Hand-over note: remote-controlled crawler lawn mower with a dozer blade

The customer is a dealer who sells and hires slope machines to council crews, orchards and road contractors. Their people now walk banks with hand mowers. They want to stand clear and steer by radio, and to level molehills and spilled soil on the same trip. Expect 500 machines a year.

**Mowing**
- Swath 540 mm, cutter at 3,000 rpm.
- Cutting height set by remote, from 25 mm or lower to 130 mm or higher.
- At cuts up to 100 mm, the cutter must ride over 25 mm bumps unaided.
- Stones must not fly out in front or behind.

**Travel**
- 3 km/h, and slopes of 25 degrees in any direction. It must hold there with the power off.
- Wet turf: mean ground pressure no more than 12 kPa.

**Dozer blade**
- At least 800 mm wide, working down to ground level.
- 900 N of push, 20 kg of soil lifted.
- Raised, it must clear a 20 degree trailer ramp.

**Size**
- Length 1,400 mm, width 1,050 mm (gates), height 600 mm (orchard branches), mass 200 kg, all at most.

**Energy**
- A full day away from the mains, with no energy stop over ten minutes.
- 24 V on board. The depots' 24 V chargers, up to 8 A, must work with the main switch off.

**Safety**
- A stop command or lost signal must stop travel, both lifts and the cutter's drive. No single electrical fault may prevent this.
- A failed switch must not drive the cutter into the ground.

**Surroundings**
- Rain, wet cuttings, dust, and work at dusk. No pressure washing.
- Crews change blades and adjust the running gear with ordinary spanners.

## Design

**What the bank asks for**

I plan on 150 kg. That is an estimate, and a heavier build could reach 170 kg, so I check the drive at both. On 25 degrees, 150 kg pulls back with 150 × 9.81 × sin 25° = 622 N. Rolling resistance at a tenth of the load on the tracks adds 133 N. The other cases are 900 N at the blade, and the whole machine resting on its lower track on a cross slope, 1,470 N.

The first choice is energy. The cutter's 12 N m at 3,000 rpm is 3.8 kW. Lithium cells at about 150 Wh/kg would weigh 25 kg per hour of that, so four hours use half the mass limit. A petrol engine refuels in minutes. I take a bought 4.5 kW vertical-shaft engine with a rope start.

The tracks could be driven from it through gearboxes and clutches, but the engine has to move with the cutter. Two electric gearmotors steer by speed difference and need only cables. A V-belt (pulleys 100 and 56 mm) turns a 900 W generator, which floats two 12 V, 20 Ah lead-acid blocks in series.

**A cutter that moves 131 mm**

If the engine stayed on the chassis, its belt would have to follow the required 105 mm of height change. Over the 228 mm between shafts used here that is 25 degrees out of line, and a V-belt would jump off. So the engine stands on the deck and carries the cutter on its own shaft.

A deck hinged at one edge would be simpler to lift, but 105 mm over a 540 mm circle tilts the cut by 11 degrees. I hang the deck from four bell cranks instead, with 130 mm levers and 80 mm upper arms. A torque tube joins the front pair, tie bars bring the rear pair along, and one actuator moves them all. The deck with its engine is about 38 kg, 373 N. At the lowest setting the weight acts at 113 mm and the rod at 62 mm, so the rod needs 373 × 113 / 62 = 680 N. The actuator gives 1,500 N.

Its two ends give cuts of 19 and 150 mm. Fully closed, it is itself the down stop, so a failed limit switch can't lower the blades further. Its pin has 20 mm of travel in slots, which lets the deck ride up about 30 mm. The skirt's sides serve as skids, 9 mm below the blades.

Two swinging blades of hardened 42CrMo4 hang on a 6 mm S355 carrier and fold back when struck. Their bolts have low hexagon heads, 24 mm across the flats; hexagon sockets would need a key as well as spanners.

Rubber flaps close the front and rear down to 35 mm from the ground. Each hangs on a folded carrier, 40 mm outside its cross tube. On the tube itself the front flap would fold back 25 mm into the blades' circle. The rear one would fold forward in reverse to 369 − 100 = 269 mm from the cutter's axis, and the blades reach 270 mm. From its carrier it comes no nearer than about 409 − 103 = 306 mm. The carriers' tops are at 175 mm, so that the rear one passes under the battery strap's nuts and bolt ends.

**Tracks and their drive**

Over 628 mm between idlers, two 140 mm rubber tracks give 1,470 N / 0.176 m² = 8.4 kPa. The sprocket sits high at the rear. With the drive at idler height, the 132 mm gearbox would hang 29 mm off the ground.

Nine teeth at 63 mm pitch give a 90 mm radius and, at 100 rpm, 3.4 km/h. The climb needs 755 N / 2 × 0.09 m = 34 N m per track, or 39 N m at 170 kg. The gearmotor is rated at 42 N m, with a 95 N m peak. Pushing 900 N on the level takes 47 N m, so that is short-time work.

The sprocket is overhung, with no outer bracket to trap grass. The gearbox's long nose brings its bearing close, and I specify 3 kN at the track's middle. Peak pull is 95 / 0.09 = 1,060 N, which leaves about 970 N of static tension for each run. At the shaft's 25 mm shoulder, 3,000 N × 25 mm gives 49 MPa.

Each side has a folded 4 mm channel beam with two idlers and a road roller, on sealed 6204 bearings. Two tube stubs carry the beam. With all the weight on one side, that weight alone puts 736 N × 82 mm = 60 N m, or 30 MPa, on each stub; the track's tension adds to it. Screws push the idlers out, with 30 mm of travel in their slots.

**Frame, blade and shop**

At 500 a year, press tools don't pay. The frame is laser-cut 4 mm side plates, sawn tube and folded 2 mm panels, all S235, welded and powder coated. Wheels (3,000 a year) and sprockets (1,000) are worth patterns, so they are sand cast with draft and then turned.

The dozer blade is 3 mm sheet, 900 mm wide, on two 8 mm S355 arms. With 900 N at the edge on the ground, 120 mm below the pivot, its actuator sees 108 N m / 0.143 m = 755 N of its 1,500 N. Lifting 20 kg of soil takes under 400 N.

**Wiring and the stop chain**

Batteries, controller, contactor and relay boards sit in the rear box. Every lead from the plus post starts at a fuse. The charging socket has its own 10 A fuse ahead of the main breaker, so it works with the breaker off. A plug in it opens a break contact, through which the controller's logic and the receiver are fed. Without them the relay boards drop the contactor, so nobody drives off with the charger's lead. Baffles behind the side vents turn spray down to floor drains.

Four identical relay boards serve the machine. Two reverse the actuators. The other two lie in series, and either can drop the contactor and earth the ignition. Looms run along the side plates in clips, with loops to the moving deck. Lamps and actuators unplug.

**Building and servicing it**

The chassis is welded and coated first, then gets wheels, gearmotors and sprockets. The crank linkage goes in, the deck is hung from below, and engine and generator are lowered onto it. Belt, guard and rotor follow from underneath. Then come the rear box's contents and cover, the hood, lamps and dozer, and the tracks are levered on with the tensioners slack. Blades come off with one bolt each, and the belt guard with four once the rotor is off.

**Check against the brief**

Three of these verdicts ask for changes that the model below doesn't have yet: a stronger engine, a lower eye for the dozer's actuator and a doubled stop chain. Its release waits for all three, for the tests still open, for the buyer's answer on narrow bumps and for the cutter's run-down.

*Mowing.* The 540 mm swath and the height range are met (19 to 150 mm). Holding 3,000 rpm is missed at full load: the cutter's 3.8 kW and a full 0.9 kW from the generator are together more than the engine's 4.5 kW. The engine must give these 4.7 kW plus the generator's losses at that speed; a bigger one loads the deck lift more. Bumps under the skids are met: at least 29 mm of float up to a 100 mm cut. A narrow one between the skids can reach the blades at cuts below 25 mm, and their bolt heads below 30 mm. Whether such bumps count is a question for the buyer. At the 150 mm setting only 6 mm remains, because the deck then meets the rear cranks. Stone throwing is to be tested.

*Travel.* Speed is met at 3.4 km/h and ground pressure at 8.4 kPa. Climbing torque is met at 150 kg, with 34 of 42 N m. At 170 kg it isn't shown, because the 3 N m to spare hang on a guessed rolling resistance. That and the mass must be measured, and if they ask for more than 42 N m, the gearmotors must be stronger. Turning on the slope, stability, grip, engine lubrication on 25 degrees and the spring brakes, which must hold 28 N m per track, or 32 N m at 170 kg, are to be tested.

*Dozer.* Width is met at 900 mm, though the tracks stand 12 mm wider on each side. The edge reaches the ground as drawn, but only at the very end of the actuator's stroke, with less than 0.5 mm left. Build tolerance can use that up, so the hood ears must hold the actuator's eye a few millimetres lower. The motors give the push for short spells, but it takes a grip of 0.6 of the weight, so it is to be tested. The actuator has the force for the soil lift, but whether 20 kg stays on the open blade is to be tested. Raised 176 mm, the blade clears 23 degrees.

*Size.* Length is 1,244 mm with the blade at its furthest reach, width 927 mm, height 517 mm: all met. Mass is met on the estimate, to be weighed.

*Energy.* 24 V and charging are met. A fuel stop within ten minutes, with the engine's cooling, is still to be timed. The full day is to be tested: a long 25 degree climb takes 713 W at the tracks, which at 70% efficiency draws about 42 A against the generator's 32 A, and the batteries make up the rest.

*Safety.* The down stop is met. The single-fault stop is missed. Either board can trigger it, but both act through one contactor and one ignition relay, and a welded contactor would leave the drives live. To close this gap, each board must get its own contactor, in series with the other's, its own ignition relay with a lead to the engine, and its own receiver and aerial in place of the single one that commands both. The transmitter's one stop switch must be doubled too, with a separate path to each receiver. The rear box has no floor left for a second contactor, so it must grow to the rear, where the length limit leaves 156 mm. The cutter has no brake, so its run-down time must be measured. If the trade's standard allows less, the engine needs a spring brake held off by the stop chain. The break contact in the charging socket prevents driving off with the charger plugged in.

*Surroundings.* Two 10 W lamps serve dusk work. Rain, wet cuttings and dust are to be tested. Spanners are enough to adjust the running gear and to change blades: both are met.

One price of this layout remains: the tracks reach 192 mm beyond the cut on each side, so passes must overlap.

design.py (build123d, millimetres) builds the pieces and their assembly, and ends with product, the parts list, where each made piece names the folder of its shop programs. Its other words: bodies: what moves as one, the first standing still; joins: how the copies of a body hold; joints: a tree, each at 0 in the pose drawn; stops: copies that meet at the end of a range; loops: pins that close a linkage; couples: gears, screws, belts and cables; rolls: how it runs on the floor; cables: drawn only; order: each copy with the way it comes from, and how far; show: about six seconds of the product at work; along: threaded on before the wire is fixed; digs: goes into the ground; yearly: how many are made in a year; spec: the ratings, loads, sizes and flows of such a product; drives: what moves each axis; tools: tool points with their payload. Part 1 of 4:

FILE: design.py
"""Radio-controlled crawler mower with dozer blade. x points to the rear, y to the right; x = 0 is the cutter's axis."""

from functools import cache
from math import acos, atan2, cos, degrees, dist, radians, sin, tan

from build123d import *


SIDES = (-1, 1)  # left, right
BASE = (Align.CENTER, Align.CENTER, Align.MIN)
HUNG = (Align.CENTER, Align.CENTER, Align.MAX)
CLEAR = {3: 3.2, 5: 5.5, 6: 6.6, 8: 9, 10: 11}  # clearance holes
CLINCH_HOLE, STANDOFF_HOLE, STUD_HOLE, TAPPING_PILOT, VENT_HOLE, DRAIN_HOLE, AXLE_HOLE = 8.7, 4.2, 5, 3.8, 4, 8, 10.5
PANEL_T, PLATE_T, LINK_T, LEAD_IN = 2, 4, 6, 0.8

# Chassis
INNER = 306  # half the width between the side plates
OUTER = INNER + PLATE_T
NOSE_X, APRON_FOOT = -420, 182
BOX_FRONT, BOX_CREASE, BOX_REAR, BOX_TOP, BOX_SKIRT, SLOPE = 347, 436, 525, 436, 147, 50
BOX_KNEE = BOX_TOP - (BOX_REAR - BOX_CREASE) * tan(radians(SLOPE))
SHELF_Z, SHELF_FRONT, SHELF_REAR, SHELF_Y = 432, -350, -42, 248
BELLY_Z = 108
RAIL_W, RAIL_H, RAIL_WALL, RAIL_Z = 20, 50, 2, 160  # sills and cross tubes
CROSS_XS = (-335, 359)
SILL_L = CROSS_XS[1] - CROSS_XS[0] - RAIL_W
FLOOR_Z = RAIL_Z + RAIL_H / 2 + PANEL_T
SWIRL, SWIRL_ARMS, SWIRL_R = (433, 317), 8, 70
FRONT_WINDOW = [(-365, 255), (-345, 255), (-317, 291), (-199, 372), (-318, 372), (-365, 326)]
SIDE_WINDOW = [(-32, 340), (-18, 308), (92, 314), (66, 345)]
TIE_HOLES = [(31, 370), (57, 366), (83, 368), (120, 374), (152, 379)]
TIE_SLOT = (311, 352)
CHEEK_BOLTS, CHEEK_FOOT, CHEEK_LIP, LIP_L, LIP_FLARE = [(-303, 412), (-211, 412)], 382, (-192, -92), 15, 30
HOOD_BOLT, CLIP_BOLTS = (-68, 394), [(-87, 305), (274, 345), (316, 333)]
CLIP_RISE, CLIP_BORE, CLIP_WALL, LAMP_PLUG_L = 18, 15, 1.5, 56
CLIP_Y = INNER - CLIP_BORE / 2 - CLIP_WALL
APRON_BOLTS = [(-393, 298), (-393, 256)]

# Running gear
TRACK_Y, TRACK_W, BELT_T, LUG_H, LINKS, TRACK_PITCH = 392, 140, 12, 18, 29, 63
BAND_W, BAND_H, LUG_STATIONS = 30, 5, [(14, 10), (34, 10), (44, 0), (69.5, 0)]  # a lug is dog-legged: across, along
POCKET_L, POCKET_W, HORN_H, HORN_W, HORN_PLAY = 34, 22, 15, 10, 1.5
WHEEL_R, RIM_W, RIM_T, WHEEL_HUB_D, WHEEL_HUB_W, WEB_T = 65, 42, 8, 64, 42, 10
AXLE_Z = WHEEL_R + BELT_T + LUG_H
WHEEL_XS = (-274, 32, 354)  # front idler, road roller, rear idler
BEARING_BORE, BEARING_D, BEARING_W = 20, 47, 14  # 6204-2RS
BEARING_SEAT = BEARING_D - 0.02  # N7
SHOULDER_D, CIRCLIP_GROOVE, CIRCLIP_W = 41, 49.5, 2.15  # DIN 472
BEAM_W, BEAM_TOP, BEAM_FOOT, BEAM_END, TENSION_TRAVEL = 100, 133, 68, 42, 15
AXLE_PLAY, AXLE_D, AXLE_FLATS, TAPPED_L = 0.4, 19.98, 22, 25  # the play is at each end, and the bolts draw it out
AXLE_L = BEAM_W - 2 * PLATE_T - 2 * AXLE_PLAY
SPACER_D, SPACER_WALL, SPACER_L = 25, 2, 31.3
STUB, STUB_H, STUB_WALL, STUB_XS, STUB_L, CAP_L = 35, 25, 2.5, (-115, 199), 105, 30
STUB_Z = BEAM_TOP + STUB_H / 2
GUSSET_L, GUSSET_H = 46, RAIL_Z + RAIL_H / 2 - BEAM_TOP - STUB_H  # up to the sill's top wall
BLOCK, BLOCK_T = 25, 15
LUG_T, LUG_FROM_AXLE, SCREW_OFF_BEAM, TENSION_SCREW_L = 8, 46, 11, 60
SPROCKET, TEETH, ROOT_R, TIP_R, TOOTH_T = (212, 264), 9, 85, 97, 18
SPROCKET_HUB_D, SPROCKET_HUB_W = 54, 50
SHAFT_D, KEY_W, KEY_H, KEY_SUNK, KEYWAY_TO = 25, 8, 7, 4, 15.8  # DIN 6885
MOTOR_RISE, MOTOR_D, MOTOR_L, PILOT_D, MOTOR_PCD, PAD_CROWN = 26, 124, 112, 70, 110, (199, 299)
MOTOR_SOCKET, NOSE_D, NOSE_L = (MOTOR_RISE + 68, -27), 66, 56  # the nose holds the outer bearing, next to the sprocket

# Deck and cutter
DECK_Z, SKIRT_R, SKIRT_T, SKIRT_H, SKIRT_ARC = 180, 278, 3, 67, 359.9
SKIRT_OPENINGS = [(180, 50, 31), (0, 45, 37)]  # grass inlet and outlet: direction, half angle, height; the ring between them is a pair of skids
RIB_H, RIB_Y, RIB_FRONT, RIB_DRAIN = 40, 112, -205, 8  # they keep the deck's first mode over 70 Hz, for an engine at 50
ENGINE_PCD, ENGINE_PILOT, ENGINE_H = 203, 60, 270  # vertical-shaft engine foot
ENGINE_BOLTS = [(ENGINE_PCD / 2 * cos(radians(a)), ENGINE_PCD / 2 * sin(radians(a))) for a in (60, 180, 300)]
SHROUD_FOOT, SHROUD_TOP, GRILLE_R, FUEL_CAP, FUEL_FLOOR = 165, 246, 100, (103, -88), 208
PULLEY_DROP, PULLEY_W, PULLEY_RS, V_BELT_W, V_BELT_H = 14, 16, (50, 28), 10, 6  # Z section
PULLEY_RECESS, KEY_DROP = 4, 26  # for the generator pulley's washer; the crank's key
HUB_DROP, HUB_D, HUB_L, HUB_PCD = PULLEY_DROP + PULLEY_W / 2, 70, 30, 50
GUARD_FRONT, GUARD_REAR, GUARD_W, GUARD_H, GUARD_FOOT = -80, 270, 116, 28, 21
GUARD_BOLTS = [(x, s * (GUARD_W / 2 + 12)) for s in SIDES for x in (-62, 160)]
CARRIER_DROP = HUB_DROP + HUB_L
CUT_D, BLADE_PIVOT_R, BLADE_W, BLADE_T, BLADE_EDGE_L, BEVEL, BLADE_LAND = 540, 160, 50, 4, 70, 25, 0.5
BLADE_REACH, BLADE_EYE = CUT_D / 2 - BLADE_PIVOT_R, 16
WING_XS, WING_L, WING_ANGLE, WING_R, BLADE_SWING = (48, 104), 23, 30, 8, [-173.5, 108]  # the wing lifts the grass; a struck blade folds until it meets the carrier
GENERATOR_X, GENERATOR_D, GENERATOR_H, GENERATOR_EAR, GENERATOR_SHAFT, ROTOR_D = 228, 124, 135, 90, 17, 60
STRAP_RISE, STRAP_REACH, BELT_TAKE_UP = 30, 68, 11  # the generator's shaft can be set so far each way
COVER_FRONT, COVER_REAR, COVER_W, COVER_TOP, COVER_T, COVER_FOOT = 151, 312, 300, 395, 2, 26
COVER_VENT_X, COVER_VENT_ZS = 236, (333, 235)
COVER_BOLTS = [(x, s * (COVER_W / 2 + 15)) for s in SIDES for x in (COVER_FRONT + 22, COVER_REAR - 22)]
LEAD_CLIP_X, DECK_LEADS = COVER_FRONT + 14, [(10, 322), (8, 278)]  # the generator's and the ignition's lead: diameter, z
FLAP_W, FLAP_TOP, FLAP_FOOT, FLAP_T, FLAP_SCREWS = 560, 175, 35, 4, (-240, -80, 80, 240)
FLAP_OUT = 40  # from the cross tubes, so that both flaps stay clear of the blades when the grass folds them in

# Deck lift
PIVOT_XS, PIVOT_Z, LEVER, CRANK, LIFT_POSE = (-305, -20), 245, 130, 80, 15
CRANK_Y, CRANK_HUB_D, CRANK_HUB_L, BUSH_D, BUSH_L = 263, 30, 45.5, 20, 40
PIN_D, PIN_FLATS, PIN_FLANGE_T, PIN_L = 15.95, 30, 8, 55
HUB_PLAY, EYE_PLAY, BUSH_PRESS = 0.75, 0.5, 0.04  # the plays are on each side
HUB_OUT = INNER - PIN_FLANGE_T - HUB_PLAY
EYE_D, EYE_BORE, EYE_L, EYE_FLANGE, SHOULDER_L, LINK_THREAD = 18, 16, 9, 1, 10, 18  # flanged bush on a low-head shoulder bolt
EYE_STEP = LINK_T + EYE_FLANGE + EYE_PLAY  # from the middle of one link to that of the next
TORQUE_TUBE_D, TORQUE_TUBE_WALL, TIE_RISE = 35, 2, 31
FLOAT, FLOAT_PLAY = 20, 0.5  # the slot in the lift levers lets the deck ride 30 mm up over a bump, or until its plate meets the rear cranks' bosses
HANGER_PINS = [(x + LEVER * cos(radians(LIFT_POSE)), PIVOT_Z + LEVER * sin(radians(LIFT_POSE))) for x in PIVOT_XS]
TIE_PINS = [(x - CRANK * sin(radians(LIFT_POSE)), PIVOT_Z + CRANK * cos(radians(LIFT_POSE))) for x in PIVOT_XS]
ANCHOR, ANCHOR_POST, LIFT_ACTUATOR_Y = (26, 362), (70, 370), 205
ANCHOR_L = INNER - LIFT_ACTUATOR_Y + 26
UPRIGHT_FOOT = RAIL_Z + RAIL_H / 2
UPRIGHT_L = ANCHOR_POST[1] - STUB / 2 - UPRIGHT_FOOT

# Actuators and dozer
CLEVIS_GAP, CLEVIS_PIN, ROD_D, BORE_FLOOR, ACTUATOR_MOTOR = 23, 10, 20, 45, 52
ACTUATOR_CLOSED, ACTUATOR_STROKE, ACTUATOR_L = (295, 235), (80, 135), (255, 215)  # the deck's, which closed is its down stop, and the dozer's
DECK_SOCKET, DOZER_SOCKET = (42, -32, 0), (8, 66, 0)  # the mouths of their sockets
CLEVIS_Y = (CLEVIS_GAP + LINK_T) / 2
DOZER_PIVOT, DOZER_W, DOZER_T, ARM_T = (-495, 120), 900, 3, 8
DOZER_LINE = [(-696, 37), (-659, 72), (-687, 217), (-664, 217)]  # its back, from the edge to the lip
DOZER_TUBE_UP, DOZER_EYE, TOP_EYE = 19, (-640, 200), (-378, 418)
EAR_Y = INNER - ARM_T / 2
ARM_Y = EAR_Y + ARM_T + EYE_FLANGE + EYE_PLAY
BAR_W, BAR_H, BAR_WALL, BAR_VENT, BAR_L = 30, 20, 3, 100, 600
BAR_AT = (-306, SHELF_Z + BAR_H / 2)
DOZER_TUBE_L = 2 * ARM_Y - ARM_T

# Hood and lamps
HOOD_REAR, HOOD_TOP, HOOD_SLOPE, APRON_FLANGE = -82, 428, 17, 52
HOOD_HALF, WEB_X = INNER - 0.5, BAR_AT[0] - 12  # it goes in with play, which its bolts draw out
HOOD_SLOTS, HOOD_SLOT_L, HOOD_SLOT_W, HOOD_SLOT_RAKE = [(-304, 113), (-180, 136)], 56, 90, 35  # along the slope, across
HOOD_CUTOUT, HOOD_LEAD_HOLE = [(20, 160), (-168, 88)], (-325, 0)
LAMP_D, LAMP_WALL, LAMP_FRONT, LAMP_L, LAMP_Y, LAMP_Z, CHEEK_T = 50, 2, -358, 215, 296, 491, 3

# Rear box; places on the sloping panel are (down the slope, y)
BREAKER, BREAKER_W, BREAKER_L, BREAKER_SUNK, BREAKER_BOLT, BREAKER_RAIL_T = (73, -214), 54, 82, 38, 45, 1.5
DISPLAY, SOCKET, REGULATOR, REGULATOR_PITCH = (67, 217), (62, 122), (68, -27), 108
COVER_BOLT_Z, COVER_BOLT_YS = 203, (-205, 0, 205)
LIP_BOLTS = [(s * 165, 410) for s in SIDES]
GROMMETS, GROMMET_HOLE = [(-262, 392), (252, 358)], 44
MOTOR_LEAD, ACTUATOR_LEAD, LAMP_LEAD = (12, 0, -8), (5, -7, 8), (3.5, 8, 8)  # in a grommet: diameter, y, z
GLANDS, GLAND_THREAD = [(266, 404), (232, 404)], 16
AERIAL_AT, AERIAL_THREAD, AERIAL_D, AERIAL_OUT, AERIAL_L = (120, 405), 6.35, 8, 14, 110  # on an RP-SMA bulkhead; it stands 80 mm over the box
DRAINS = [(x, s * (INNER - 10)) for x in (410, 511) for s in SIDES]
BAFFLE_Y, BAFFLE_T, BAFFLE_REAR, BAFFLE_FOOT, BAFFLE_GAP = INNER - 8, 1.5, 508, 205, 4  # behind each swirl vent
BAFFLE_STUD_Y, BAFFLE_STUD_ZS = 287, (262, 312)
BATTERY, BATTERY_YS = (77, 181, 167), (-175, 6)  # 12 V 20 Ah block
TERMINAL, POST_D, POST_H, LEAD_D = (26, 72), 12, 6, 6  # on a battery; the main leads are 10 mm2
POST_FUSES, POST_FUSES_Y = (28, 64, 16), -20  # their holder, on the plus post
STOP_L, STOP_T, STOP_H, PAD_T, PAD_SQUEEZED = 300, 3, 20, 8, 5.5
BATTERY_X, STRAP_X, STRAP_H = BOX_FRONT + PANEL_T + PAD_SQUEEZED + BATTERY[0] / 2, 378, BATTERY[2] + PAD_SQUEEZED
STRAP_BOLT_YS = (BATTERY_YS[0] - BATTERY[1] / 2 - 17, BATTERY_YS[1] + BATTERY[1] / 2 + 17)
CONTROLLER, CONTROLLER_AT, CONTROLLER_HOLES = (130, 166, 55), (435, 210.5), (146, 130)
SUPPLY_SOCKETS, SUPPLY_SOCKET_Z, MOTOR_SOCKETS, RADIO_SOCKET = (38, 55, 18), 44, [(21, -64), (47, -64)], (55, 30)  # on the controller
CONTACTOR_AT, FUSE_BLOCK_AT, FOOT_PITCH = (478, -205), (478, -108), 76
RELAY_AT, RELAY, RELAY_TAB = (470, -272), (28, 28, 26), 26  # the ignition's
BOARD, BOARD_T, BOARD_HOLES, PILLAR_H, STANDOFF_H = (60, 76), 1.6, (52, 68), 8, 16
SUPPLY_PLUG, LOAD_PLUG, SIGNAL_PLUG = (23, -19), (23, 4), (-24, -21)  # on a board
CONTROLLER_TOP = FLOOR_Z + CONTROLLER[2]
BOARDS = [*[(CONTROLLER_AT[0] - 33, CONTROLLER_AT[1] + s * 41, CONTROLLER_TOP + PILLAR_H) for s in SIDES], *[(472, y, FLOOR_Z - PANEL_T + STANDOFF_H) for y in (-20, 62)]]
RECEIVER_AT = (CONTROLLER_AT[0] + 36, CONTROLLER_AT[1] + 56)
TRANSMITTER_AT, POUCH_Y = (246, -20), -245


def facing(point, axis):
    """The place of a part whose z lies along axis."""
    return Location(Plane(origin=point, z_dir=axis))


def upright(x, y, z, angle=0):
    """The place of a flat piece that stands lengthwise: its x points to the rear, raised by angle, and its y up."""
    return Pos(x, y, z) * Rot(0, -angle, 0) * Rot(90, 0, 0)


def corners(pitch):
    return [(a * pitch[0] / 2, b * pitch[1] / 2) for a in SIDES for b in SIDES]


def polar(r, angle, centre=(0, 0)):
    return centre[0] + r * cos(radians(angle)), centre[1] + r * sin(radians(angle))


def bearing_to(a, b):
    return degrees(atan2(b[1] - a[1], b[0] - a[0]))


def folded(line, t, r=None):
    """The section of a sheet folded along line, with the metal on its left and an inside radius of r, or else t."""
    r = r or t
    points = [Vector(p) for p in line]
    normals = [(b - a).normalized().rotate(Axis.Z, 90) for a, b in zip(points, points[1:])]
    pairs = list(zip([normals[0], *normals], [*normals, normals[-1]]))
    backs = [p + (a + b) * (t / (1 + a.dot(b))) for p, (a, b) in zip(points, pairs)]
    with BuildSketch() as section:
        Polygon(*points, *backs[::-1], align=None)
        for face, back, (a, b) in list(zip(points, backs, pairs))[1:-1]:
            outside, inside = (face, back) if a.cross(b).Z > 0 else (back, face)
            fillet(section.vertices().sort_by_distance(inside)[0], r)
            fillet(section.vertices().sort_by_distance(outside)[0], r + t)
    return section.sketch


def rounded(points, r):
    """A polygon with all corners rounded."""
    area = sum(a[0] * b[1] - a[1] * b[0] for a, b in zip(points, [*points[1:], points[0]]))
    with BuildSketch() as outline:
        Polygon(*(points if area > 0 else points[::-1]), align=None)
        fillet(outline.vertices(), r)
    return outline.sketch


def tangents(circles):
    """For circles (centre, radius) in anticlockwise order, the outward angle of the straight from each to the next."""
    return [bearing_to(a, b) - degrees(acos((ra - rb) / dist(a, b))) for (a, ra), (b, rb) in zip(circles, [*circles[1:], circles[0]])]


def wrapped(circles, grow=0):
    """The outline of a band pulled tight round the circles."""
    angles = tangents(circles)
    with BuildSketch() as outline:
        with BuildLine():
            for k, (centre, r) in enumerate(circles):
                after, r_after = circles[(k + 1) % len(circles)]
                CenterArc(centre, r + grow, angles[k - 1], (angles[k] - angles[k - 1]) % 360)
                Line(polar(r + grow, angles[k], centre), polar(r_after + grow, angles[k], after))
        make_face()
    return outline.sketch


def turned(profile):
    """The half section (radius, z) of a round piece."""
    with BuildSketch(Plane.XZ) as section:
        Polygon(*profile, align=None)
    return section.sketch


def box_section(w, h, wall):
    """The section of a hollow steel tube that lies along x."""
    with BuildSketch(Plane.YZ) as section:
        RectangleRounded(w, h, 1.5 * wall)
        RectangleRounded(w - 2 * wall, h - 2 * wall, 0.5 * wall, mode=Mode.SUBTRACT)
    return section.sketch


def hood_z(x):
    return HOOD_TOP + (x - HOOD_REAR) * tan(radians(HOOD_SLOPE))


HOOD_PLANE = Plane((HOOD_REAR, 0, HOOD_TOP)).rotated((0, -HOOD_SLOPE, 0))
SLOPE_PLANE = Plane((BOX_CREASE, 0, BOX_TOP)).rotated((0, SLOPE, 0))
MOTOR_BOLTS = [polar(MOTOR_PCD / 2, 45 + 90 * k) for k in range(4)]
TRACK_WHEELS = [((WHEEL_XS[0], AXLE_Z), WHEEL_R), ((WHEEL_XS[2], AXLE_Z), WHEEL_R), (SPROCKET, ROOT_R)]
TRACK_ANGLES = tangents(TRACK_WHEELS)
SPROCKET_PHASE = TRACK_ANGLES[1] + 180 / TEETH  # a drive bar lies between two teeth where the track runs on
DOZER_LEAN = bearing_to(DOZER_LINE[1], DOZER_LINE[2])


def on_dozer(up, behind=0):
    """A point that lies up the blade's back from its knee, and behind it."""
    return polar(behind, DOZER_LEAN - 90, polar(up, DOZER_LEAN, DOZER_LINE[1]))


# ---------------------------------------------------------------- chassis


def make_side_plate():
    outline = [(NOSE_X + 5, APRON_FOOT), (-362, APRON_FOOT), (-347, 131), (-170, BELLY_Z), (385, BELLY_Z), (BOX_REAR, BOX_SKIRT), (BOX_REAR, BOX_KNEE), (BOX_CREASE, BOX_TOP),
               (BOX_FRONT - PANEL_T, BOX_TOP), (11, 386), (SHELF_REAR, SHELF_Z), (SHELF_FRONT, SHELF_Z), (SHELF_FRONT + 6, 378), (NOSE_X + 45, hood_z(NOSE_X + 45)), (NOSE_X + 5, hood_z(NOSE_X + 5))]
    with BuildSketch() as arm:
        with BuildLine():
            ThreePointArc(polar(17, 96), polar(42, 59), polar(SWIRL_R, 24))
            Line(polar(SWIRL_R, 24), polar(SWIRL_R, 29))
            ThreePointArc(polar(SWIRL_R, 29), polar(44, 70), polar(17, 109))
            Line(polar(17, 109), polar(17, 96))
        make_face()
    with BuildPart() as plate:
        with BuildSketch():
            add(rounded(outline, 3))
            add([rounded(FRONT_WINDOW, 4), rounded(SIDE_WINDOW, 4)], mode=Mode.SUBTRACT)
            with Locations(SWIRL):
                Circle(7, mode=Mode.SUBTRACT)
                with PolarLocations(0, SWIRL_ARMS):
                    add(arm.sketch, mode=Mode.SUBTRACT)
            with Locations(SPROCKET):
                Circle((PILOT_D + 0.5) / 2, mode=Mode.SUBTRACT)
                with Locations(*MOTOR_BOLTS):
                    Circle(CLEAR[8] / 2, mode=Mode.SUBTRACT)
            with Locations(*[(x, PIVOT_Z) for x in PIVOT_XS]):
                Circle(10.2 / 2, mode=Mode.SUBTRACT)
            with Locations(*CHEEK_BOLTS, HOOD_BOLT, *APRON_BOLTS):
                Circle(7.5 / 2, mode=Mode.SUBTRACT)
            with Locations(*CLIP_BOLTS, *TIE_HOLES):
                Circle(CLEAR[6] / 2, mode=Mode.SUBTRACT)
            with Locations(TIE_SLOT):
                SlotOverall(16, 6, mode=Mode.SUBTRACT)
        extrude(amount=PLATE_T / 2, both=True)
    return plate.part


def make_motor_pad():
    with BuildPart() as pad:
        with BuildSketch():
            add(wrapped([(SPROCKET, 70), (PAD_CROWN, 63)]))
            with Locations(SPROCKET):
                Circle((PILOT_D + 0.5) / 2, mode=Mode.SUBTRACT)
                with Locations(*MOTOR_BOLTS):
                    Circle(CLEAR[8] / 2, mode=Mode.SUBTRACT)
        extrude(amount=CHEEK_T / 2, both=True)
    return pad.part


def make_sill():
    with BuildPart() as sill:
        extrude(box_section(RAIL_W, RAIL_H, RAIL_WALL), SILL_L / 2, both=True)
        Cylinder(VENT_HOLE / 2, RAIL_H, align=HUNG, mode=Mode.SUBTRACT)
    return sill.part


def make_cross_tube():
    with BuildPart() as tube:
        extrude(box_section(RAIL_W, RAIL_H, RAIL_WALL), INNER, both=True)
        Cylinder(VENT_HOLE / 2, RAIL_H, align=HUNG, mode=Mode.SUBTRACT)
    return tube.part


def make_stub():
    with BuildPart() as stub:
        extrude(box_section(STUB, STUB_H, STUB_WALL), STUB_L / 2, both=True)
    return stub.part


def make_stub_cap():
    with BuildPart() as cap:
        with BuildSketch():
            RectangleRounded(STUB, STUB_H, 1.5 * STUB_WALL)
        extrude(amount=CAP_L)
        fillet(cap.edges().group_by(Axis.Z)[-1], 3)
        with BuildSketch():
            RectangleRounded(STUB - 2 * STUB_WALL - 2, STUB_H - 2 * STUB_WALL - 2, 2)
        extrude(amount=-20)
        with BuildSketch(*[Plane.XY.offset(-5 * k) for k in (1, 2, 3)]):
            RectangleRounded(STUB - 2 * STUB_WALL + 0.8, STUB_H - 2 * STUB_WALL + 0.8, 2)  # ribs
        extrude(amount=-1.5)
    return cap.part


def make_gusset():
    with BuildPart() as gusset:
        with BuildSketch():
            Polygon((5, 0), (GUSSET_L, 0), (GUSSET_L, 4), (4, GUSSET_H), (0, GUSSET_H), (0, 5), align=None)
        extrude(amount=PLATE_T / 2, both=True)
    return gusset.part


def make_track_beam():
    front, middle, rear = WHEEL_XS
    half = BEAM_W / 2
    with BuildPart() as beam:
        section = folded([(half, BEAM_FOOT), (half, BEAM_TOP), (-half, BEAM_TOP), (-half, BEAM_FOOT)], PLATE_T)
        extrude(Plane.YZ.offset(front - BEAM_END) * section, rear - front + 2 * BEAM_END)
        chamfer(beam.edges().filter_by(Axis.Y).group_by(Axis.Z)[0], 14)
        with BuildSketch(Plane.XY.offset(BEAM_TOP)):
            with Locations((front, 0), (rear, 0)):
                RectangleRounded(2 * (WHEEL_R + TENSION_TRAVEL), RIM_W + 8, 6)
            with Locations((middle, 0)):
                RectangleRounded(2 * WHEEL_R, RIM_W + 8, 6)
            with Locations((front - BEAM_END, 0), (rear + BEAM_END, 0)):
                Rectangle(2 * (BEAM_END - 10), BEAM_W)  # the track's horns come round here
        extrude(amount=-2.5 * PLATE_T, mode=Mode.SUBTRACT)
        with BuildSketch(Plane.XZ):
            with Locations((front, AXLE_Z), (rear, AXLE_Z)):
                SlotCenterToCenter(2 * TENSION_TRAVEL, AXLE_HOLE)
            with Locations((middle, AXLE_Z)):
                Circle(AXLE_HOLE / 2)
        extrude(amount=half, both=True, mode=Mode.SUBTRACT)
    return beam.part


def make_tension_lug():
    with BuildPart() as lug:
        with BuildSketch():
            Polygon((-14, 0), (14, 0), (10, 2 * SCREW_OFF_BEAM), (-10, 2 * SCREW_OFF_BEAM), align=None)
            with Locations((0, SCREW_OFF_BEAM)):
                Circle(CLEAR[8] / 2, mode=Mode.SUBTRACT)
        extrude(amount=LUG_T / 2, both=True)
    return lug.part


def make_tension_block():
    with BuildPart() as block:
        Box(BLOCK, BLOCK, BLOCK_T, align=BASE)
        Hole(AXLE_HOLE / 2)
    return block.part


def make_dozer_ear():
    root = CROSS_XS[0] - RAIL_W / 2
    with BuildPart() as ear:
        with BuildSketch():
            add(wrapped([(DOZER_PIVOT, 21), ((root, RAIL_Z - 3), 22)]))
            split(bisect_by=Plane.YZ.offset(root), keep=Keep.BOTTOM)
            with Locations(DOZER_PIVOT):
                Circle(EYE_D / 2, mode=Mode.SUBTRACT)
        extrude(amount=ARM_T / 2, both=True)
    return ear.part


def make_anchor_post():
    with BuildPart() as post:
        extrude(box_section(STUB, STUB, STUB_WALL), ANCHOR_L / 2, both=True)
    return post.part


def make_upright():
    """Takes the anchor post's moment down to the sill, and drains past its edge."""
    with BuildPart() as tube:
        extrude(box_section(STUB, STUB_H, STUB_WALL), UPRIGHT_L / 2, both=True)
    return tube.part


def make_anchor_ear():
    root = ANCHOR_POST[0] - STUB / 2
    with BuildPart() as ear:
        with BuildSketch():
            add(wrapped([(ANCHOR, 14), ((root + 2, ANCHOR_POST[1] - 1), 13)]))
            split(bisect_by=Plane.YZ.offset(root), keep=Keep.BOTTOM)
            with Locations(ANCHOR):
                Circle((CLEVIS_PIN + 0.3) / 2, mode=Mode.SUBTRACT)
        extrude(amount=LINK_T / 2, both=True)
    return ear.part


def make_flap_carrier():
    root = CROSS_XS[0] - RAIL_W / 2
    front, top, foot = root - FLAP_OUT, FLAP_TOP, RAIL_Z - RAIL_H / 2 + 1.5 * RAIL_WALL  # the rear one passes under the battery strap's bolts
    with BuildPart() as carrier:
        extrude(Plane.XZ * folded([(root, top), (front, top), (front, foot), (root, foot)], PANEL_T), FLAP_W / 2, both=True)
        with BuildSketch(Plane.YZ.offset(front)):
            with Locations(*[(y, RAIL_Z) for y in FLAP_SCREWS]):
                Circle(TAPPING_PILOT / 2)
        extrude(amount=PANEL_T, mode=Mode.SUBTRACT)
    return carrier.part


def make_flap():
    with BuildPart() as flap:
        with BuildSketch():
            with Locations((0, (FLAP_TOP + FLAP_FOOT) / 2 - RAIL_Z)):
                RectangleRounded(FLAP_W, FLAP_TOP - FLAP_FOOT, 6)
            with Locations((0, FLAP_FOOT - RAIL_Z)), GridLocations(FLAP_W / 7, 0, 6, 1):
                SlotOverall(160, 4, rotation=90, mode=Mode.SUBTRACT)
            with Locations(*[(x, 0) for x in FLAP_SCREWS]):
                Circle(CLEAR[5] / 2, mode=Mode.SUBTRACT)
        extrude(amount=FLAP_T)
    return flap.part


def make_flap_strip():
    with BuildPart() as strip:
        with BuildSketch():
            RectangleRounded(FLAP_W, 25, 4)
            with Locations(*[(x, 0) for x in FLAP_SCREWS]):
                Circle(CLEAR[5] / 2, mode=Mode.SUBTRACT)
        extrude(amount=PANEL_T)
    return strip.part


# ---------------------------------------------------------------- running gear


def wheel_blank():
    """The wheel as cast, with its hub solid."""
    hub, rim, web, inner = WHEEL_HUB_W / 2, RIM_W / 2, WEB_T / 2, WHEEL_R - RIM_T
    half = [(WHEEL_HUB_D / 2, hub), (WHEEL_HUB_D / 2 + 1, web), (inner - 1, web), (inner, rim), (WHEEL_R - 0.5, rim)]
    with BuildPart() as blank:
        with BuildSketch(Plane.XZ) as section:
            Polygon((0, -hub), *[(r, -z) for r, z in half], (WHEEL_R, 0), *half[::-1], (0, hub), align=None)
            fillet([v for v in section.vertices() if abs(abs(v.Y) - web) < 0.01], 4)
        revolve(axis=Axis.Z)
    return blank.part


def make_wheel():
    with BuildPart() as wheel:
        add(wheel_blank())
        Hole(SHOULDER_D / 2)
        with Locations((0, 0, -BEARING_W)):
            Cylinder(BEARING_SEAT / 2, WHEEL_HUB_W, align=BASE, mode=Mode.SUBTRACT)
        chamfer(wheel.edges().group_by(Axis.Z)[-1].sort_by(SortBy.RADIUS)[0], LEAD_IN)
        with Locations((0, 0, BEARING_W)):
            Cylinder(CIRCLIP_GROOVE / 2, CIRCLIP_W, align=BASE, mode=Mode.SUBTRACT)
    return wheel.part


def make_axle():
    with BuildPart() as axle:
        Cylinder(AXLE_D / 2, AXLE_L)
        chamfer(axle.edges().group_by(Axis.Z)[-1], LEAD_IN)
        with BuildSketch(Plane.XY.offset(-BEARING_W)):
            RegularPolygon(AXLE_FLATS / 2, 6, major_radius=False)  # the bearings' shoulder, and the spanner's hold
        extrude(amount=BEARING_W - AXLE_L / 2)
        with Locations(*[Plane(origin=(0, 0, s * AXLE_L / 2), z_dir=(0, 0, s)) for s in SIDES]):
            Hole(10 / 2, TAPPED_L)
            Hole(8.5 / 2, TAPPED_L + 5)
    return axle.part


def make_axle_spacer():
    with BuildPart() as spacer:
        Cylinder(SPACER_D / 2, SPACER_L, align=BASE)
        Hole(SPACER_D / 2 - SPACER_WALL)
    return spacer.part


def sprocket_outline():
    pitch, foot, tip = 360 / TEETH, 9, 3.5
    with BuildSketch() as outline:
        with BuildLine():
            for k in range(TEETH):
                a = k * pitch
                Polyline(polar(ROOT_R, a - foot), polar(TIP_R, a - tip), polar(TIP_R, a + tip), polar(ROOT_R, a + foot))
                CenterArc((0, 0), ROOT_R, a + foot, pitch - 2 * foot)
        make_face()
    return outline.sketch


def sprocket_blank(hub_w):
    """The sprocket as cast, with 2 degrees of draft from its middle plane."""
    with BuildPart() as blank:
        extrude(sprocket_outline(), TOOTH_T / 2, taper=2)
        with BuildSketch(Plane.XZ) as recess:
            Polygon((SPROCKET_HUB_D / 2, WEB_T / 2), (ROOT_R - 13, WEB_T / 2), (ROOT_R - 8, TOOTH_T / 2), (SPROCKET_HUB_D / 2, TOOTH_T / 2), align=None)
            fillet(recess.vertices().group_by(Axis.Y)[0].sort_by(Axis.X)[-1], 5)
        revolve(axis=Axis.Z, mode=Mode.SUBTRACT)
        revolve(turned([(0, 0), (SPROCKET_HUB_D / 2 + 6, 0), (SPROCKET_HUB_D / 2 + 6, WEB_T / 2), (SPROCKET_HUB_D / 2 + 1, TOOTH_T / 2 + 1),
                        (SPROCKET_HUB_D / 2 - (hub_w - SPROCKET_HUB_W) / 30, hub_w / 2), (0, hub_w / 2)]), Axis.Z)
        with PolarLocations(50, 6):
            Cone(11.5, 12.5, TOOTH_T / 2, align=BASE, mode=Mode.SUBTRACT)
        mirror(about=Plane.XY)
    return blank.part


def make_sprocket():
    with BuildPart() as sprocket:
        add(sprocket_blank(SPROCKET_HUB_W))
        Hole(SHAFT_D / 2)
        chamfer([e for e in sprocket.edges().filter_by(GeomType.CIRCLE) if abs(e.radius - SHAFT_D / 2) < 0.01], LEAD_IN)
        Box(KEYWAY_TO, KEY_W, SPROCKET_HUB_W, align=(Align.MIN, Align.CENTER, Align.CENTER), mode=Mode.SUBTRACT)
    return sprocket.part


def track_places(start):
    """A place on the cord line for each link, from start pitches past where the track meets the sprocket; x runs along it and y outward."""
    runs = []
    for k in (2, 0, 1):
        (centre, r), (after, r_after) = TRACK_WHEELS[k], TRACK_WHEELS[(k + 1) % 3]
        r, r_after, a, b = r + BELT_T / 2, r_after + BELT_T / 2, TRACK_ANGLES[k - 1], TRACK_ANGLES[k]
        runs += [(radians((b - a) % 360) * r, centre, r, a, True), (dist(polar(r, b, centre), polar(r_after, b, after)), centre, r, b, False)]
    pitch, places = sum(run[0] for run in runs) / LINKS, []
    for link in range(LINKS):
        s = (link + start) * pitch
        for length, centre, r, angle, curved in runs:
            if s <= length:
                angle += degrees(s / r) * curved
                places.append(Pos(*polar(s * (not curved), angle + 90, polar(r, angle, centre))) * Rot(0, 0, angle - 90))
                break
            s -= length
    return places


def tread_block(foot, top, z_foot, z_top, sign):
    """A tapered block on the track: (height, length) of its foot and top, and how far across each reaches."""
    with BuildPart() as block:
        with BuildSketch():
            Polygon((-foot[1] / 2, foot[0]), (foot[1] / 2, foot[0]), (top[1] / 2, top[0]), (-top[1] / 2, top[0]), align=None)
        extrude(amount=TRACK_W, both=True)
        with BuildSketch(Plane.YZ):
            Polygon((foot[0], sign * z_foot[0]), (foot[0], sign * z_foot[1]), (top[0], sign * z_top[1]), (top[0], sign * z_top[0]), align=None)
        extrude(amount=foot[1], both=True, mode=Mode.INTERSECT)
    return block.part


def tread_lug(sign):
    with BuildPart() as lug:
        for height, half, draft in ((BELT_T / 2 - 5, 16, 0), (BELT_T / 2 + LUG_H, 5, 4)):
            stations = [(min(max(z, LUG_STATIONS[0][0] + draft), LUG_STATIONS[-1][0] - draft), x) for z, x in LUG_STATIONS]
            with BuildSketch(Plane.XZ.offset(-height)):
                Polygon(*[(x + sign * e * half, sign * z) for e in (1, -1) for z, x in stations[::e]], align=None)
        loft(ruled=True)
    return lug.part


def make_track():
    """The sprocket's teeth run in pockets under the middle band; the wheels roll on the belt on both sides of them, between the horns."""
    pockets, bars = track_places(0.5), track_places(0)
    skin, guide = BELT_T / 2, RIM_W / 2 + HORN_PLAY
    with BuildPart() as track:
        extrude(wrapped(TRACK_WHEELS, BELT_T) - wrapped(TRACK_WHEELS), TRACK_W / 2, both=True)
        extrude(wrapped(TRACK_WHEELS, BELT_T + BAND_H) - wrapped(TRACK_WHEELS), BAND_W / 2, both=True)
        lugs = [tread_lug(s) for s in SIDES]
        horns = [tread_block((1 - skin, 24), (-skin - HORN_H, 10), (guide, guide + HORN_W), (guide + 2, guide + HORN_W - 3), s) for s in SIDES]
        pad = tread_block((skin + 2, 22), (skin + 2 * BAND_H, 14), (-12, 12), (-9, 9), 1)
        with Locations(*pockets), Locations((0, skin + 1.5)):
            Box(POCKET_L, BELT_T + 6, POCKET_W, align=(Align.CENTER, Align.MAX, Align.CENTER), mode=Mode.SUBTRACT)
        add([place * lugs[0] for place in pockets] + [place * block for place in bars for block in (lugs[1], pad, *horns)])
    return track.part


def make_gearmotor():
    """z = 0 is its flange; the output points to +z."""
    with BuildPart() as case:
        extrude(wrapped([((0, 0), 66), ((0, MOTOR_RISE), 66)]), -44)
        fillet(case.edges().group_by(Axis.Z)[0], 6)
        Cylinder(PILOT_D / 2, PLATE_T + 1, align=BASE)
        Cylinder(NOSE_D / 2, NOSE_L, align=BASE)
        chamfer(case.edges().group_by(Axis.Z)[-1], 3)
        with Locations((0, MOTOR_RISE, 0)):
            Cylinder(MOTOR_D / 2 - 4, MOTOR_L - 12, align=HUNG)
        with Locations((0, MOTOR_RISE, -56), (0, MOTOR_RISE, -MOTOR_L + 22)):
            Cylinder(MOTOR_D / 2, 10, align=HUNG)
        with Locations((0, MOTOR_RISE, -MOTOR_L + 12)):
            Cylinder(40, 12, align=HUNG)
            with PolarLocations(50, 20):
                Box(20, 3, 10, align=HUNG)
        with Locations((0, *MOTOR_SOCKET)):
            Box(26, 18, 22)  # socket for phases, Hall sensors and brake
        with Locations((0, 0, NOSE_L)):
            Hole(30.06 / 2, NOSE_L + 35)
        with Locations(*MOTOR_BOLTS):
            Hole(8 / 2, 20)
    return case.part


def make_gearmotor_shaft():
    seat = TRACK_Y - SPROCKET_HUB_W / 2 - INNER
    end = seat + SPROCKET_HUB_W - 2
    with BuildPart() as shaft:
        revolve(turned([(0, -34.9), (15, -34.9), (15, seat), (SHAFT_D / 2 - 0.005, seat), (SHAFT_D / 2 - 0.005, end - 1), (SHAFT_D / 2 - 1, end), (0, end)]), Axis.Z)
        with Locations((0, 0, end)):
            Hole(10 / 2, 26)
        with BuildSketch(Plane.YZ.offset(SHAFT_D / 2 - KEY_SUNK)):
            with Locations((0, TRACK_Y - INNER)):
                SlotOverall(36, KEY_W, rotation=90)
        extrude(amount=KEY_H, mode=Mode.SUBTRACT)
    return shaft.part


# ---------------------------------------------------------------- deck and cutter


def make_deck_plate():
    front, rear, wing, tail = HANGER_PINS[0][0] - 45, HANGER_PINS[1][0] + 39, CRANK_Y + 5, COVER_W / 2 + COVER_FOOT + 2
    half = [(front, wing), (rear, wing), (rear + 70, tail), (COVER_REAR, tail)]
    with BuildPart() as plate:
        with BuildSketch():
            add(rounded([*half, *[(x, -y) for x, y in half[::-1]]], 10))
            Circle(SKIRT_R + SKIRT_T)
            Circle((ENGINE_PILOT + 0.5) / 2, mode=Mode.SUBTRACT)
            with Locations(*ENGINE_BOLTS, (GENERATOR_X, -GENERATOR_EAR), (GENERATOR_X + STRAP_REACH, GENERATOR_EAR)):
                Circle(CLEAR[8] / 2, mode=Mode.SUBTRACT)
            with Locations((GENERATOR_X, 0)):
                SlotCenterToCenter(2 * BELT_TAKE_UP, 30, mode=Mode.SUBTRACT)
            with Locations(*COVER_BOLTS, *GUARD_BOLTS):
                Circle(CLINCH_HOLE / 2, mode=Mode.SUBTRACT)
        extrude(amount=-PLATE_T)
    return plate.part


def make_deck_skirt():
    with BuildPart() as skirt:
        with BuildSketch(Plane.XZ):
            with Locations((SKIRT_R, 0)):
                Rectangle(SKIRT_T, SKIRT_H, align=(Align.MIN, Align.MAX))
        revolve(axis=Axis.Z, revolution_arc=SKIRT_ARC)
        for direction, half, high in SKIRT_OPENINGS:
            with BuildSketch(Plane.XY.offset(-SKIRT_H)):
                Polygon((0, 0), *[polar(2 * SKIRT_R, direction + a) for a in (-half, 0, half)], align=None)
            extrude(amount=high, mode=Mode.SUBTRACT)
            for s in SIDES:  # the skids' ends slope at 45 degrees
                middle = direction + s * (half + degrees(high / 2 / (SKIRT_R + SKIRT_T / 2)))
                with BuildSketch(Plane.YZ.rotated((0, 0, middle))):
                    Polygon(*[(s * along, up - SKIRT_H) for along, up in ((-high, 0), (high / 2, 0), (-high / 2, high), (-high, high))[::s]], align=None)
                extrude(amount=2 * SKIRT_R, mode=Mode.SUBTRACT)
    return skirt.part


def rib_outline(start, end, slope, laps, lap_from, drains):
    """A rib on edge, half lapped from its top or its foot, with drain notches."""
    with BuildSketch() as outline:
        Polygon((start, 0), (end, 0), (end, RIB_H - slope), (end - slope, RIB_H), (start + slope, RIB_H), (start, RIB_H - slope), align=None)
        with Locations(*[(x, lap_from) for x in laps]):
            Rectangle(PLATE_T + 0.4, RIB_H + 0.4, mode=Mode.SUBTRACT)
        with Locations(*[(x, 0) for x in drains]):
            Circle(RIB_DRAIN, mode=Mode.SUBTRACT)
    return outline.sketch


def make_long_rib():
    with BuildPart() as rib:
        extrude(rib_outline(RIB_FRONT, COVER_REAR - 4, 18, [x for x, _ in HANGER_PINS], RIB_H, (-140, 65)), PLATE_T / 2, both=True)
    return rib.part


def make_cross_rib():
    half = CRANK_Y - EYE_STEP - LINK_T / 2
    with BuildPart() as rib:
        extrude(rib_outline(-half, half, 4, (-RIB_Y, RIB_Y), 0, (-180, 180)), PLATE_T / 2, both=True)
    return rib.part


def make_belt_guard():
    """A pan that shuts the belt drive off from the cutting chamber; the skirt closes its rear end. z = 0 is the deck's underside."""
    half, start, floor = GUARD_W / 2 - PANEL_T, GUARD_FRONT + 3 * PANEL_T, PANEL_T - GUARD_H
    edge, flat = GUARD_W / 2 + GUARD_FOOT, half - PANEL_T - 0.5
    with BuildPart() as guard:
        extrude(Plane.YZ.offset(start) * folded([(edge, 0), (half, 0), (half, floor), (-half, floor), (-half, 0), (-edge, 0)], PANEL_T), GUARD_REAR - start)
        extrude(Plane.XZ * folded([(start + 5, floor), (GUARD_FRONT + PANEL_T, floor), (GUARD_FRONT + PANEL_T, -0.5)], PANEL_T), flat, both=True)
        with Locations((GUARD_REAR, 0, floor)):
            Box(20, 2 * flat - 4, PANEL_T, align=HUNG)
        Cylinder(SKIRT_R - 1, GUARD_H, align=HUNG, mode=Mode.INTERSECT)
        Hole(HUB_D / 2 + 2)
        with Locations(*GUARD_BOLTS):
            Hole(7.5 / 2)
    return guard.part


def make_hanger():
    drop = HANGER_PINS[0][1] - DECK_Z
    with BuildPart() as hanger:
        with BuildSketch():
            add(wrapped([((0, 0), 16), ((0, -drop - 8), 32)]))
            split(bisect_by=Plane.XZ.offset(drop), keep=Keep.BOTTOM)
            Circle(EYE_D / 2, mode=Mode.SUBTRACT)
        extrude(amount=LINK_T / 2, both=True)
    return hanger.part


def make_cutter_hub():
    with BuildPart() as hub:
        Cylinder(HUB_D / 2, HUB_L, align=HUNG)
        Hole(SHAFT_D / 2)
        chamfer(hub.edges().filter_by(GeomType.CIRCLE), LEAD_IN)
        with Locations((0, -HUB_PCD / 2), (0, HUB_PCD / 2)):
            Hole(8 / 2)
        Box(KEYWAY_TO, KEY_W, HUB_L, align=(Align.MIN, Align.CENTER, Align.MAX), mode=Mode.SUBTRACT)
    return hub.part


def make_blade_carrier():
    with BuildPart() as carrier:
        with BuildSketch():
            add([wrapped([((0, 0), 44), ((s * BLADE_PIVOT_R, 0), 24)]) for s in SIDES])
            Circle(9.8 / 2, mode=Mode.SUBTRACT)
            with Locations((0, -HUB_PCD / 2), (0, HUB_PCD / 2)):
                Circle(8.4 / 2, mode=Mode.SUBTRACT)
            with Locations((-BLADE_PIVOT_R, 0), (BLADE_PIVOT_R, 0)):
                Circle(10.2 / 2, mode=Mode.SUBTRACT)
        extrude(amount=-LINK_T)
    return carrier.part


def blade_blank():
    tip = (CUT_D ** 2 / 4 - BLADE_W ** 2 / 4) ** 0.5 - BLADE_PIVOT_R
    with BuildPart() as blank:
        with BuildSketch():
            Circle(BLADE_W / 2 - 5)
            Polygon((0, 5 - BLADE_W / 2), (tip - BLADE_EDGE_L - 8, 12 - BLADE_W / 2), (tip - BLADE_EDGE_L, -BLADE_W / 2), (tip, -BLADE_W / 2), (tip, BLADE_W / 2 - 5), (0, BLADE_W / 2 - 5), align=None)
            Circle((BLADE_EYE + 0.4) / 2, mode=Mode.SUBTRACT)
        extrude(amount=BLADE_T)
        wing = folded([(0, 0), (BLADE_W / 2 + 2, 0), polar(WING_L, WING_ANGLE, (BLADE_W / 2 + 2, 0))], BLADE_T, WING_R)
        extrude(Plane.YZ.offset(WING_XS[0]) * wing, WING_XS[1] - WING_XS[0])
    return blank.part


def make_blade():
    with BuildPart() as blade:
        add(blade_blank())
        with BuildSketch(Plane.YZ.offset(15)):
            Polygon((-BLADE_W / 2, BLADE_LAND), (-BLADE_W / 2 + BLADE_T / tan(radians(BEVEL)), BLADE_T + BLADE_LAND), (-BLADE_W / 2, BLADE_T + BLADE_LAND), align=None)
        extrude(amount=BLADE_REACH, mode=Mode.SUBTRACT)
    return blade.part


def make_generator_strap():
    with BuildPart() as strap:
        extrude(Plane.XZ * folded([(-2 * BELT_TAKE_UP - 14, STRAP_RISE), (STRAP_REACH - 26, STRAP_RISE), (STRAP_REACH - 26, 0), (STRAP_REACH + 14, 0)], CHEEK_T), 12.5, both=True)
        with BuildSketch():
            SlotCenterToCenter(4 * BELT_TAKE_UP, CLEAR[8])
            with Locations((STRAP_REACH, 0)):
                Circle(CLEAR[8] / 2)
        extrude(amount=2 * STRAP_RISE, mode=Mode.SUBTRACT)
    return strap.part


def make_generator_cover():
    half, high = COVER_W / 2 - COVER_T, COVER_TOP - DECK_Z - COVER_T
    with BuildPart() as cover:
        section = folded([(-COVER_W / 2 - COVER_FOOT, 0), (-half, 0), (-half, high), (half, high), (half, 0), (COVER_W / 2 + COVER_FOOT, 0)], COVER_T)
        extrude(Plane.YZ.offset(COVER_FRONT) * section, COVER_REAR - COVER_FRONT)
        with BuildSketch(Plane.XZ):
            with Locations(*[(COVER_VENT_X, z - DECK_Z) for z in COVER_VENT_ZS]), GridLocations(11.5, 0, 9, 1):
                SlotOverall(40, 4.5, rotation=90)
        extrude(amount=COVER_W, both=True, mode=Mode.SUBTRACT)
        with BuildSketch(Plane.XZ):
            with Locations(*[(LEAD_CLIP_X, z - CLIP_RISE - DECK_Z) for _, z in DECK_LEADS]):
                Circle(CLEAR[6] / 2)
        extrude(amount=-COVER_W, mode=Mode.SUBTRACT)
        with Locations(*COVER_BOLTS):
            Hole(7.5 / 2)
    return cover.part

def make_engine():
    """Crankcase, finned cylinder, silencer and air filter; z = 0 is its foot."""
    with BuildPart() as engine:
        with BuildSketch():
            Circle(84)
            add([wrapped([((0, 0), 50), (bolt, 15)]) for bolt in ENGINE_BOLTS])
        extrude(amount=22)
        Cylinder(ENGINE_PILOT / 2, PLATE_T, align=HUNG)
        with BuildSketch(Plane.XY.offset(22)):
            RectangleRounded(170, 164, 55)
        extrude(amount=118)
        with BuildSketch(Plane.XY.offset(140)):
            add(wrapped([((-150, 0), 55), ((10, 0), 118)]))
        extrude(amount=SHROUD_FOOT - 140)
        with BuildSketch(Plane.YZ.offset(-70)):
            with Locations((0, 95)):
                RectangleRounded(76, 76, 14)
        extrude(amount=-138)
        with BuildSketch(*[Plane.YZ.offset(-92 - 10 * k) for k in range(9)]):
            with Locations((0, 92)):
                RectangleRounded(104, 92, 10)
        extrude(amount=-3)
        with BuildSketch(Plane.YZ.offset(-180)):
            with Locations((88, 95)):
                RectangleRounded(62, 90, 20)  # silencer
            with Locations((-92, 105)):
                RectangleRounded(62, 100, 10)  # air filter
        extrude(amount=120)
        with Locations((-150, 0, 95)):
            Cylinder(13, 150, rotation=(90, 0, 0))  # inlet and exhaust pipes
        with Locations(Pos(-5, -66, 36) * Rot(42, 0, 0)):
            Cylinder(13, 115, align=BASE)  # oil filler, slanted out to the open left side
            with Locations((0, 0, 115)):
                Cylinder(15, 8, align=BASE)  # dipstick
                Box(26, 5, 22, align=BASE)
        with Locations((75, 44, 110)):
            Box(30, 16, 16)  # ignition stop terminal
        with Locations((0, 0, 120)):
            Hole(30.06 / 2, 130)
        with Locations(*[Plane(origin=(x, y, 0), z_dir=(0, 0, -1)) for x, y in ENGINE_BOLTS]):
            Hole(8 / 2, 20)
    return engine.part


def make_engine_shroud():
    """Blower housing and fuel tank."""
    plan = [(-224, 0), (-216, 50), (-180, 94), (-110, 120), (-30, 138), (55, 150), (118, 148), (144, 105), (148, 0)]
    levels = [(SHROUD_FOOT, 0.97, 0.95), (180, 1, 1), (200, 0.995, 0.985), (224, 0.96, 0.88), (SHROUD_TOP, 0.87, 0.7)]  # z, scale along, scale across
    with BuildPart() as shroud:
        for z, along, across in levels:
            ring = [(-80 + (x + 80) * along, y * across) for x, y in plan + [(x, -y) for x, y in plan[-2:0:-1]]]
            with BuildSketch(Plane.XY.offset(z)):
                with BuildLine():
                    Spline(*ring, periodic=True)
                make_face()
        loft()
        with Locations((*FUEL_CAP, FUEL_FLOOR)):
            Cone(40, 56, 40, align=BASE, mode=Mode.SUBTRACT)
        with BuildSketch(Plane.XY.offset(SHROUD_TOP - 24)):
            add(rounded([(88, 28), (150, 20), (150, 112), (72, 88)], 10))
        extrude(amount=30, mode=Mode.SUBTRACT)
    return shroud.part


def make_starter_cover():
    """Recoil starter with its grille, nose and pull handle."""
    rise = ENGINE_H - SHROUD_TOP
    with BuildPart() as cover:
        with BuildSketch():
            add(rounded([(-204, -58), (-40, -92), (-40, 92), (-204, 58)], 28))
        extrude(amount=rise - 8, taper=12)
        with BuildSketch(Plane.XZ):
            Polygon((-215, 2), (-150, 10), (-70, rise - 8), (-70, rise), (-215, rise), align=None)
        extrude(amount=100, both=True, mode=Mode.SUBTRACT)
        with BuildSketch(Plane.XY.offset(2)):
            with Locations((-150, 0)), GridLocations(0, 13, 1, 7):
                SlotOverall(70, 6)
        extrude(amount=rise, mode=Mode.SUBTRACT)
        revolve(turned([(0, 0), (GRILLE_R + 2, 0), (GRILLE_R, rise - 10), (GRILLE_R - 5, rise - 2), (GRILLE_R - 10, rise - 2), (GRILLE_R - 12, rise - 4), (0, rise - 4)]), Axis.Z)
        with Locations(*[Rot(0, 0, 360 * k / n) * Pos(1.5 * n + 2, 0, rise - 4) for n in range(30, 60, 6) for k in range(n)]):
            Box(6, 6, 12, align=HUNG, mode=Mode.SUBTRACT)
        with Locations((0, 0, rise - 4)):
            Cylinder(39, 4, align=BASE)
        fillet(cover.edges().group_by(Axis.Z)[-1], 3)
        with BuildSketch():
            add(rounded([(78, 36), (108, 40), (112, 60), (78, 58)], 5))
            add(rounded([(101, 34), (119, 32), (130, 94), (113, 98)], 7))
        extrude(amount=16)
    return cover.part


def make_fuel_cap():
    with BuildPart() as cap:
        Cylinder(24, 12, align=BASE)
        with Locations((0, 0, 12)):
            Cylinder(31, 32, align=BASE)
        fillet(cap.edges().group_by(Axis.Z)[-1], 5)
        with Locations((0, 0, 12)), PolarLocations(33, 12):
            Cylinder(4, 26, align=BASE, mode=Mode.SUBTRACT)
    return cap.part


def make_crankshaft():
    seat, end = PULLEY_W / 2 - PULLEY_DROP, 2 - CARRIER_DROP
    with BuildPart() as shaft:
        revolve(turned([(0, end), (SHAFT_D / 2 - 1, end), (SHAFT_D / 2 - 0.005, end + 1), (SHAFT_D / 2 - 0.005, seat), (15, seat), (15, 119.9), (0, 119.9)]), Axis.Z)
        with Locations(Plane(origin=(0, 0, end), z_dir=(0, 0, -1))):
            Hole(9.525 / 2, 28)  # 3/8-24 UNF
        with BuildSketch(Plane.YZ.offset(SHAFT_D / 2 - KEY_SUNK)):
            with Locations((0, -KEY_DROP)):
                SlotOverall(36, KEY_W, rotation=90)
        extrude(amount=KEY_H, mode=Mode.SUBTRACT)
    return shaft.part


def make_generator():
    with BuildPart() as case:
        Cylinder(GENERATOR_D / 2, GENERATOR_H, align=BASE)
        fillet(case.edges().group_by(Axis.Z)[-1], 10)
        with Locations((0, 0, 45)), PolarLocations(GENERATOR_D / 2, 24):
            Box(8, 5, 70, align=BASE, mode=Mode.SUBTRACT)
        extrude(wrapped([((0, -GENERATOR_EAR), 13), ((0, 0), 40)]), 20)
        extrude(Plane.XY.offset(STRAP_RISE) * wrapped([((0, GENERATOR_EAR), 13), ((0, 0), 40)]), -20)
        with Locations((0, 30, GENERATOR_H)):
            Box(26, 22, 14, align=BASE)  # socket for the three phases
        with Locations((0, -GENERATOR_EAR), (0, GENERATOR_EAR)):
            Hole(8 / 2)
        Cylinder(20.06 / 2, 120, align=BASE, mode=Mode.SUBTRACT)
        with Locations((0, 0, 49.9)):
            Cylinder(ROTOR_D / 2 + 0.5, 50.2, align=BASE, mode=Mode.SUBTRACT)
    return case.part


def make_generator_shaft():
    seat, end = PULLEY_W / 2 - PULLEY_DROP, 1 + PULLEY_RECESS - HUB_DROP
    with BuildPart() as shaft:
        revolve(turned([(0, end), (GENERATOR_SHAFT / 2, end), (GENERATOR_SHAFT / 2, seat), (10, seat), (10, 50), (ROTOR_D / 2, 50), (ROTOR_D / 2, 100), (10, 100), (10, 119), (0, 119)]), Axis.Z)
        with Locations((GENERATOR_SHAFT / 2, 0, (seat + end) / 2)):
            Box(4, 5, 10)  # its key
        with Locations(Plane(origin=(0, 0, end), z_dir=(0, 0, -1))):
            Hole(8 / 2, 22)
    return shaft.part


def pulley(r, bore, key_w, keyway_to):
    top, root = V_BELT_W / 2, V_BELT_W / 2 - (V_BELT_H + 2) * tan(radians(19))
    with BuildPart() as wheel:
        revolve(turned([(bore / 2, -PULLEY_W / 2), (r, -PULLEY_W / 2), (r, -top), (r - V_BELT_H - 2, -root), (r - V_BELT_H - 2, root), (r, top), (r, PULLEY_W / 2), (bore / 2, PULLEY_W / 2)]), Axis.Z)
        Box(keyway_to, key_w, PULLEY_W, align=(Align.MIN, Align.CENTER, Align.CENTER), mode=Mode.SUBTRACT)
    return wheel.part


def make_engine_pulley():
    return pulley(PULLEY_RS[0], SHAFT_D, KEY_W, KEYWAY_TO)


def make_generator_pulley():
    with BuildPart() as wheel:
        add(pulley(PULLEY_RS[1], GENERATOR_SHAFT, 5, GENERATOR_SHAFT / 2 + 2.3))
        with Locations((0, 0, -PULLEY_W / 2)):
            Cylinder(25 / 2, PULLEY_RECESS, align=BASE, mode=Mode.SUBTRACT)
    return wheel.part


def make_v_belt():
    pulleys = [((0, 0), PULLEY_RS[0]), ((GENERATOR_X, 0), PULLEY_RS[1])]
    inner = V_BELT_W / 2 - V_BELT_H * tan(radians(19))
    with BuildPart() as belt:
        extrude(wrapped(pulleys), V_BELT_W / 2)
        extrude(wrapped(pulleys, -V_BELT_H), V_BELT_W / 2, mode=Mode.SUBTRACT)
        loft([Plane.XY.offset(inner) * wrapped(pulleys, -V_BELT_H), Plane.XY.offset(V_BELT_W / 2) * wrapped(pulleys)], ruled=True, mode=Mode.SUBTRACT)
        mirror(about=Plane.XY)
    return belt.part


# ---------------------------------------------------------------- deck lift


def make_bell_crank():
    with BuildPart() as crank:
        with BuildSketch():
            add([wrapped([((0, 0), 26), (end, 15)]) for end in ((LEVER, 0), (0, CRANK))])
            Circle((CRANK_HUB_D + 0.3) / 2, mode=Mode.SUBTRACT)
            with Locations((LEVER, 0), (0, CRANK)):
                Circle(10.2 / 2, mode=Mode.SUBTRACT)
        extrude(amount=LINK_T / 2, both=True)
    return crank.part


def make_crank_hub():
    with BuildPart() as hub:
        Cylinder(CRANK_HUB_D / 2, CRANK_HUB_L, align=HUNG)
        Hole(BUSH_D / 2)
        chamfer(hub.edges().filter_by(GeomType.CIRCLE), LEAD_IN)
    return hub.part


def make_pivot_pin():
    with BuildPart() as pin:
        Cylinder(PIN_D / 2, PIN_L, align=BASE)
        chamfer(pin.edges().group_by(Axis.Z)[-1], LEAD_IN)
        with BuildSketch():
            RegularPolygon(PIN_FLATS / 2, 6, major_radius=False)
        extrude(amount=PIN_FLANGE_T)
        Hole(8.5 / 2)
        with Locations((0, 0, 0), (0, 0, PIN_L)):
            Hole(10 / 2, TAPPED_L)
    return pin.part


def make_torque_tube():
    with BuildPart() as tube:
        Cylinder(TORQUE_TUBE_D / 2, 2 * CRANK_Y - LINK_T)
        Hole(TORQUE_TUBE_D / 2 - TORQUE_TUBE_WALL)
    return tube.part


def make_lift_lever():
    with BuildPart() as lever:
        with BuildSketch():
            add(wrapped([((0, 0), 26), ((FLOAT, CRANK), 14), ((0, CRANK), 14)]))
            Circle((TORQUE_TUBE_D + 0.4) / 2, mode=Mode.SUBTRACT)
            with Locations((FLOAT / 2, CRANK)):
                SlotOverall(FLOAT + CLEVIS_PIN, CLEVIS_PIN + 0.4, mode=Mode.SUBTRACT)
        extrude(amount=LINK_T / 2, both=True)
    return lever.part


def make_tie_bar():
    span = PIVOT_XS[1] - PIVOT_XS[0]
    with BuildPart() as bar:
        with BuildSketch():
            add([wrapped([((0, TIE_RISE), 10), ((s * span / 2, 0), 15)]) for s in SIDES])  # arched over the hanger's nut, with the deck at its up stop
            with GridLocations(span, 0, 2, 1):
                Circle(EYE_D / 2, mode=Mode.SUBTRACT)
        extrude(amount=LINK_T / 2, both=True)
    return bar.part


def actuator(length):
    """Gear case, fluted tube and motor; the rear eye is the origin and the rod runs along x."""
    with BuildPart() as case:
        with BuildSketch():
            Circle(12)
            Rectangle(24, 24, align=(Align.MIN, Align.CENTER))
            Circle((CLEVIS_PIN + 0.1) / 2, mode=Mode.SUBTRACT)
        extrude(amount=CLEVIS_GAP / 2 - 0.5, both=True)
        extrude(Plane.YZ.offset(24) * wrapped([((0, 0), 22), ((ACTUATOR_MOTOR, 0), 26)]), 36)
        with BuildSketch(Plane.YZ.offset(60)):
            RectangleRounded(36, 36, 8)
            with PolarLocations(18, 4), GridLocations(0, 10, 1, 2):
                Circle(1.2, mode=Mode.SUBTRACT)
        extrude(amount=length - 60)
        with BuildSketch(Plane.YZ.offset(length)):
            RectangleRounded(39, 39, 9)
        extrude(amount=-14)
        with BuildSketch(Plane.YZ.offset(60)):
            with Locations((ACTUATOR_MOTOR, 0)):
                Circle(23)
        extrude(amount=78)
        fillet(case.faces().filter_by(Axis.X).sort_by_distance((138, ACTUATOR_MOTOR, 0))[0].edges(), 5)
        with BuildSketch(Plane.YZ.offset(length)):
            Circle((ROD_D + 0.1) / 2)
        extrude(amount=BORE_FLOOR - length, mode=Mode.SUBTRACT)
    return case.part
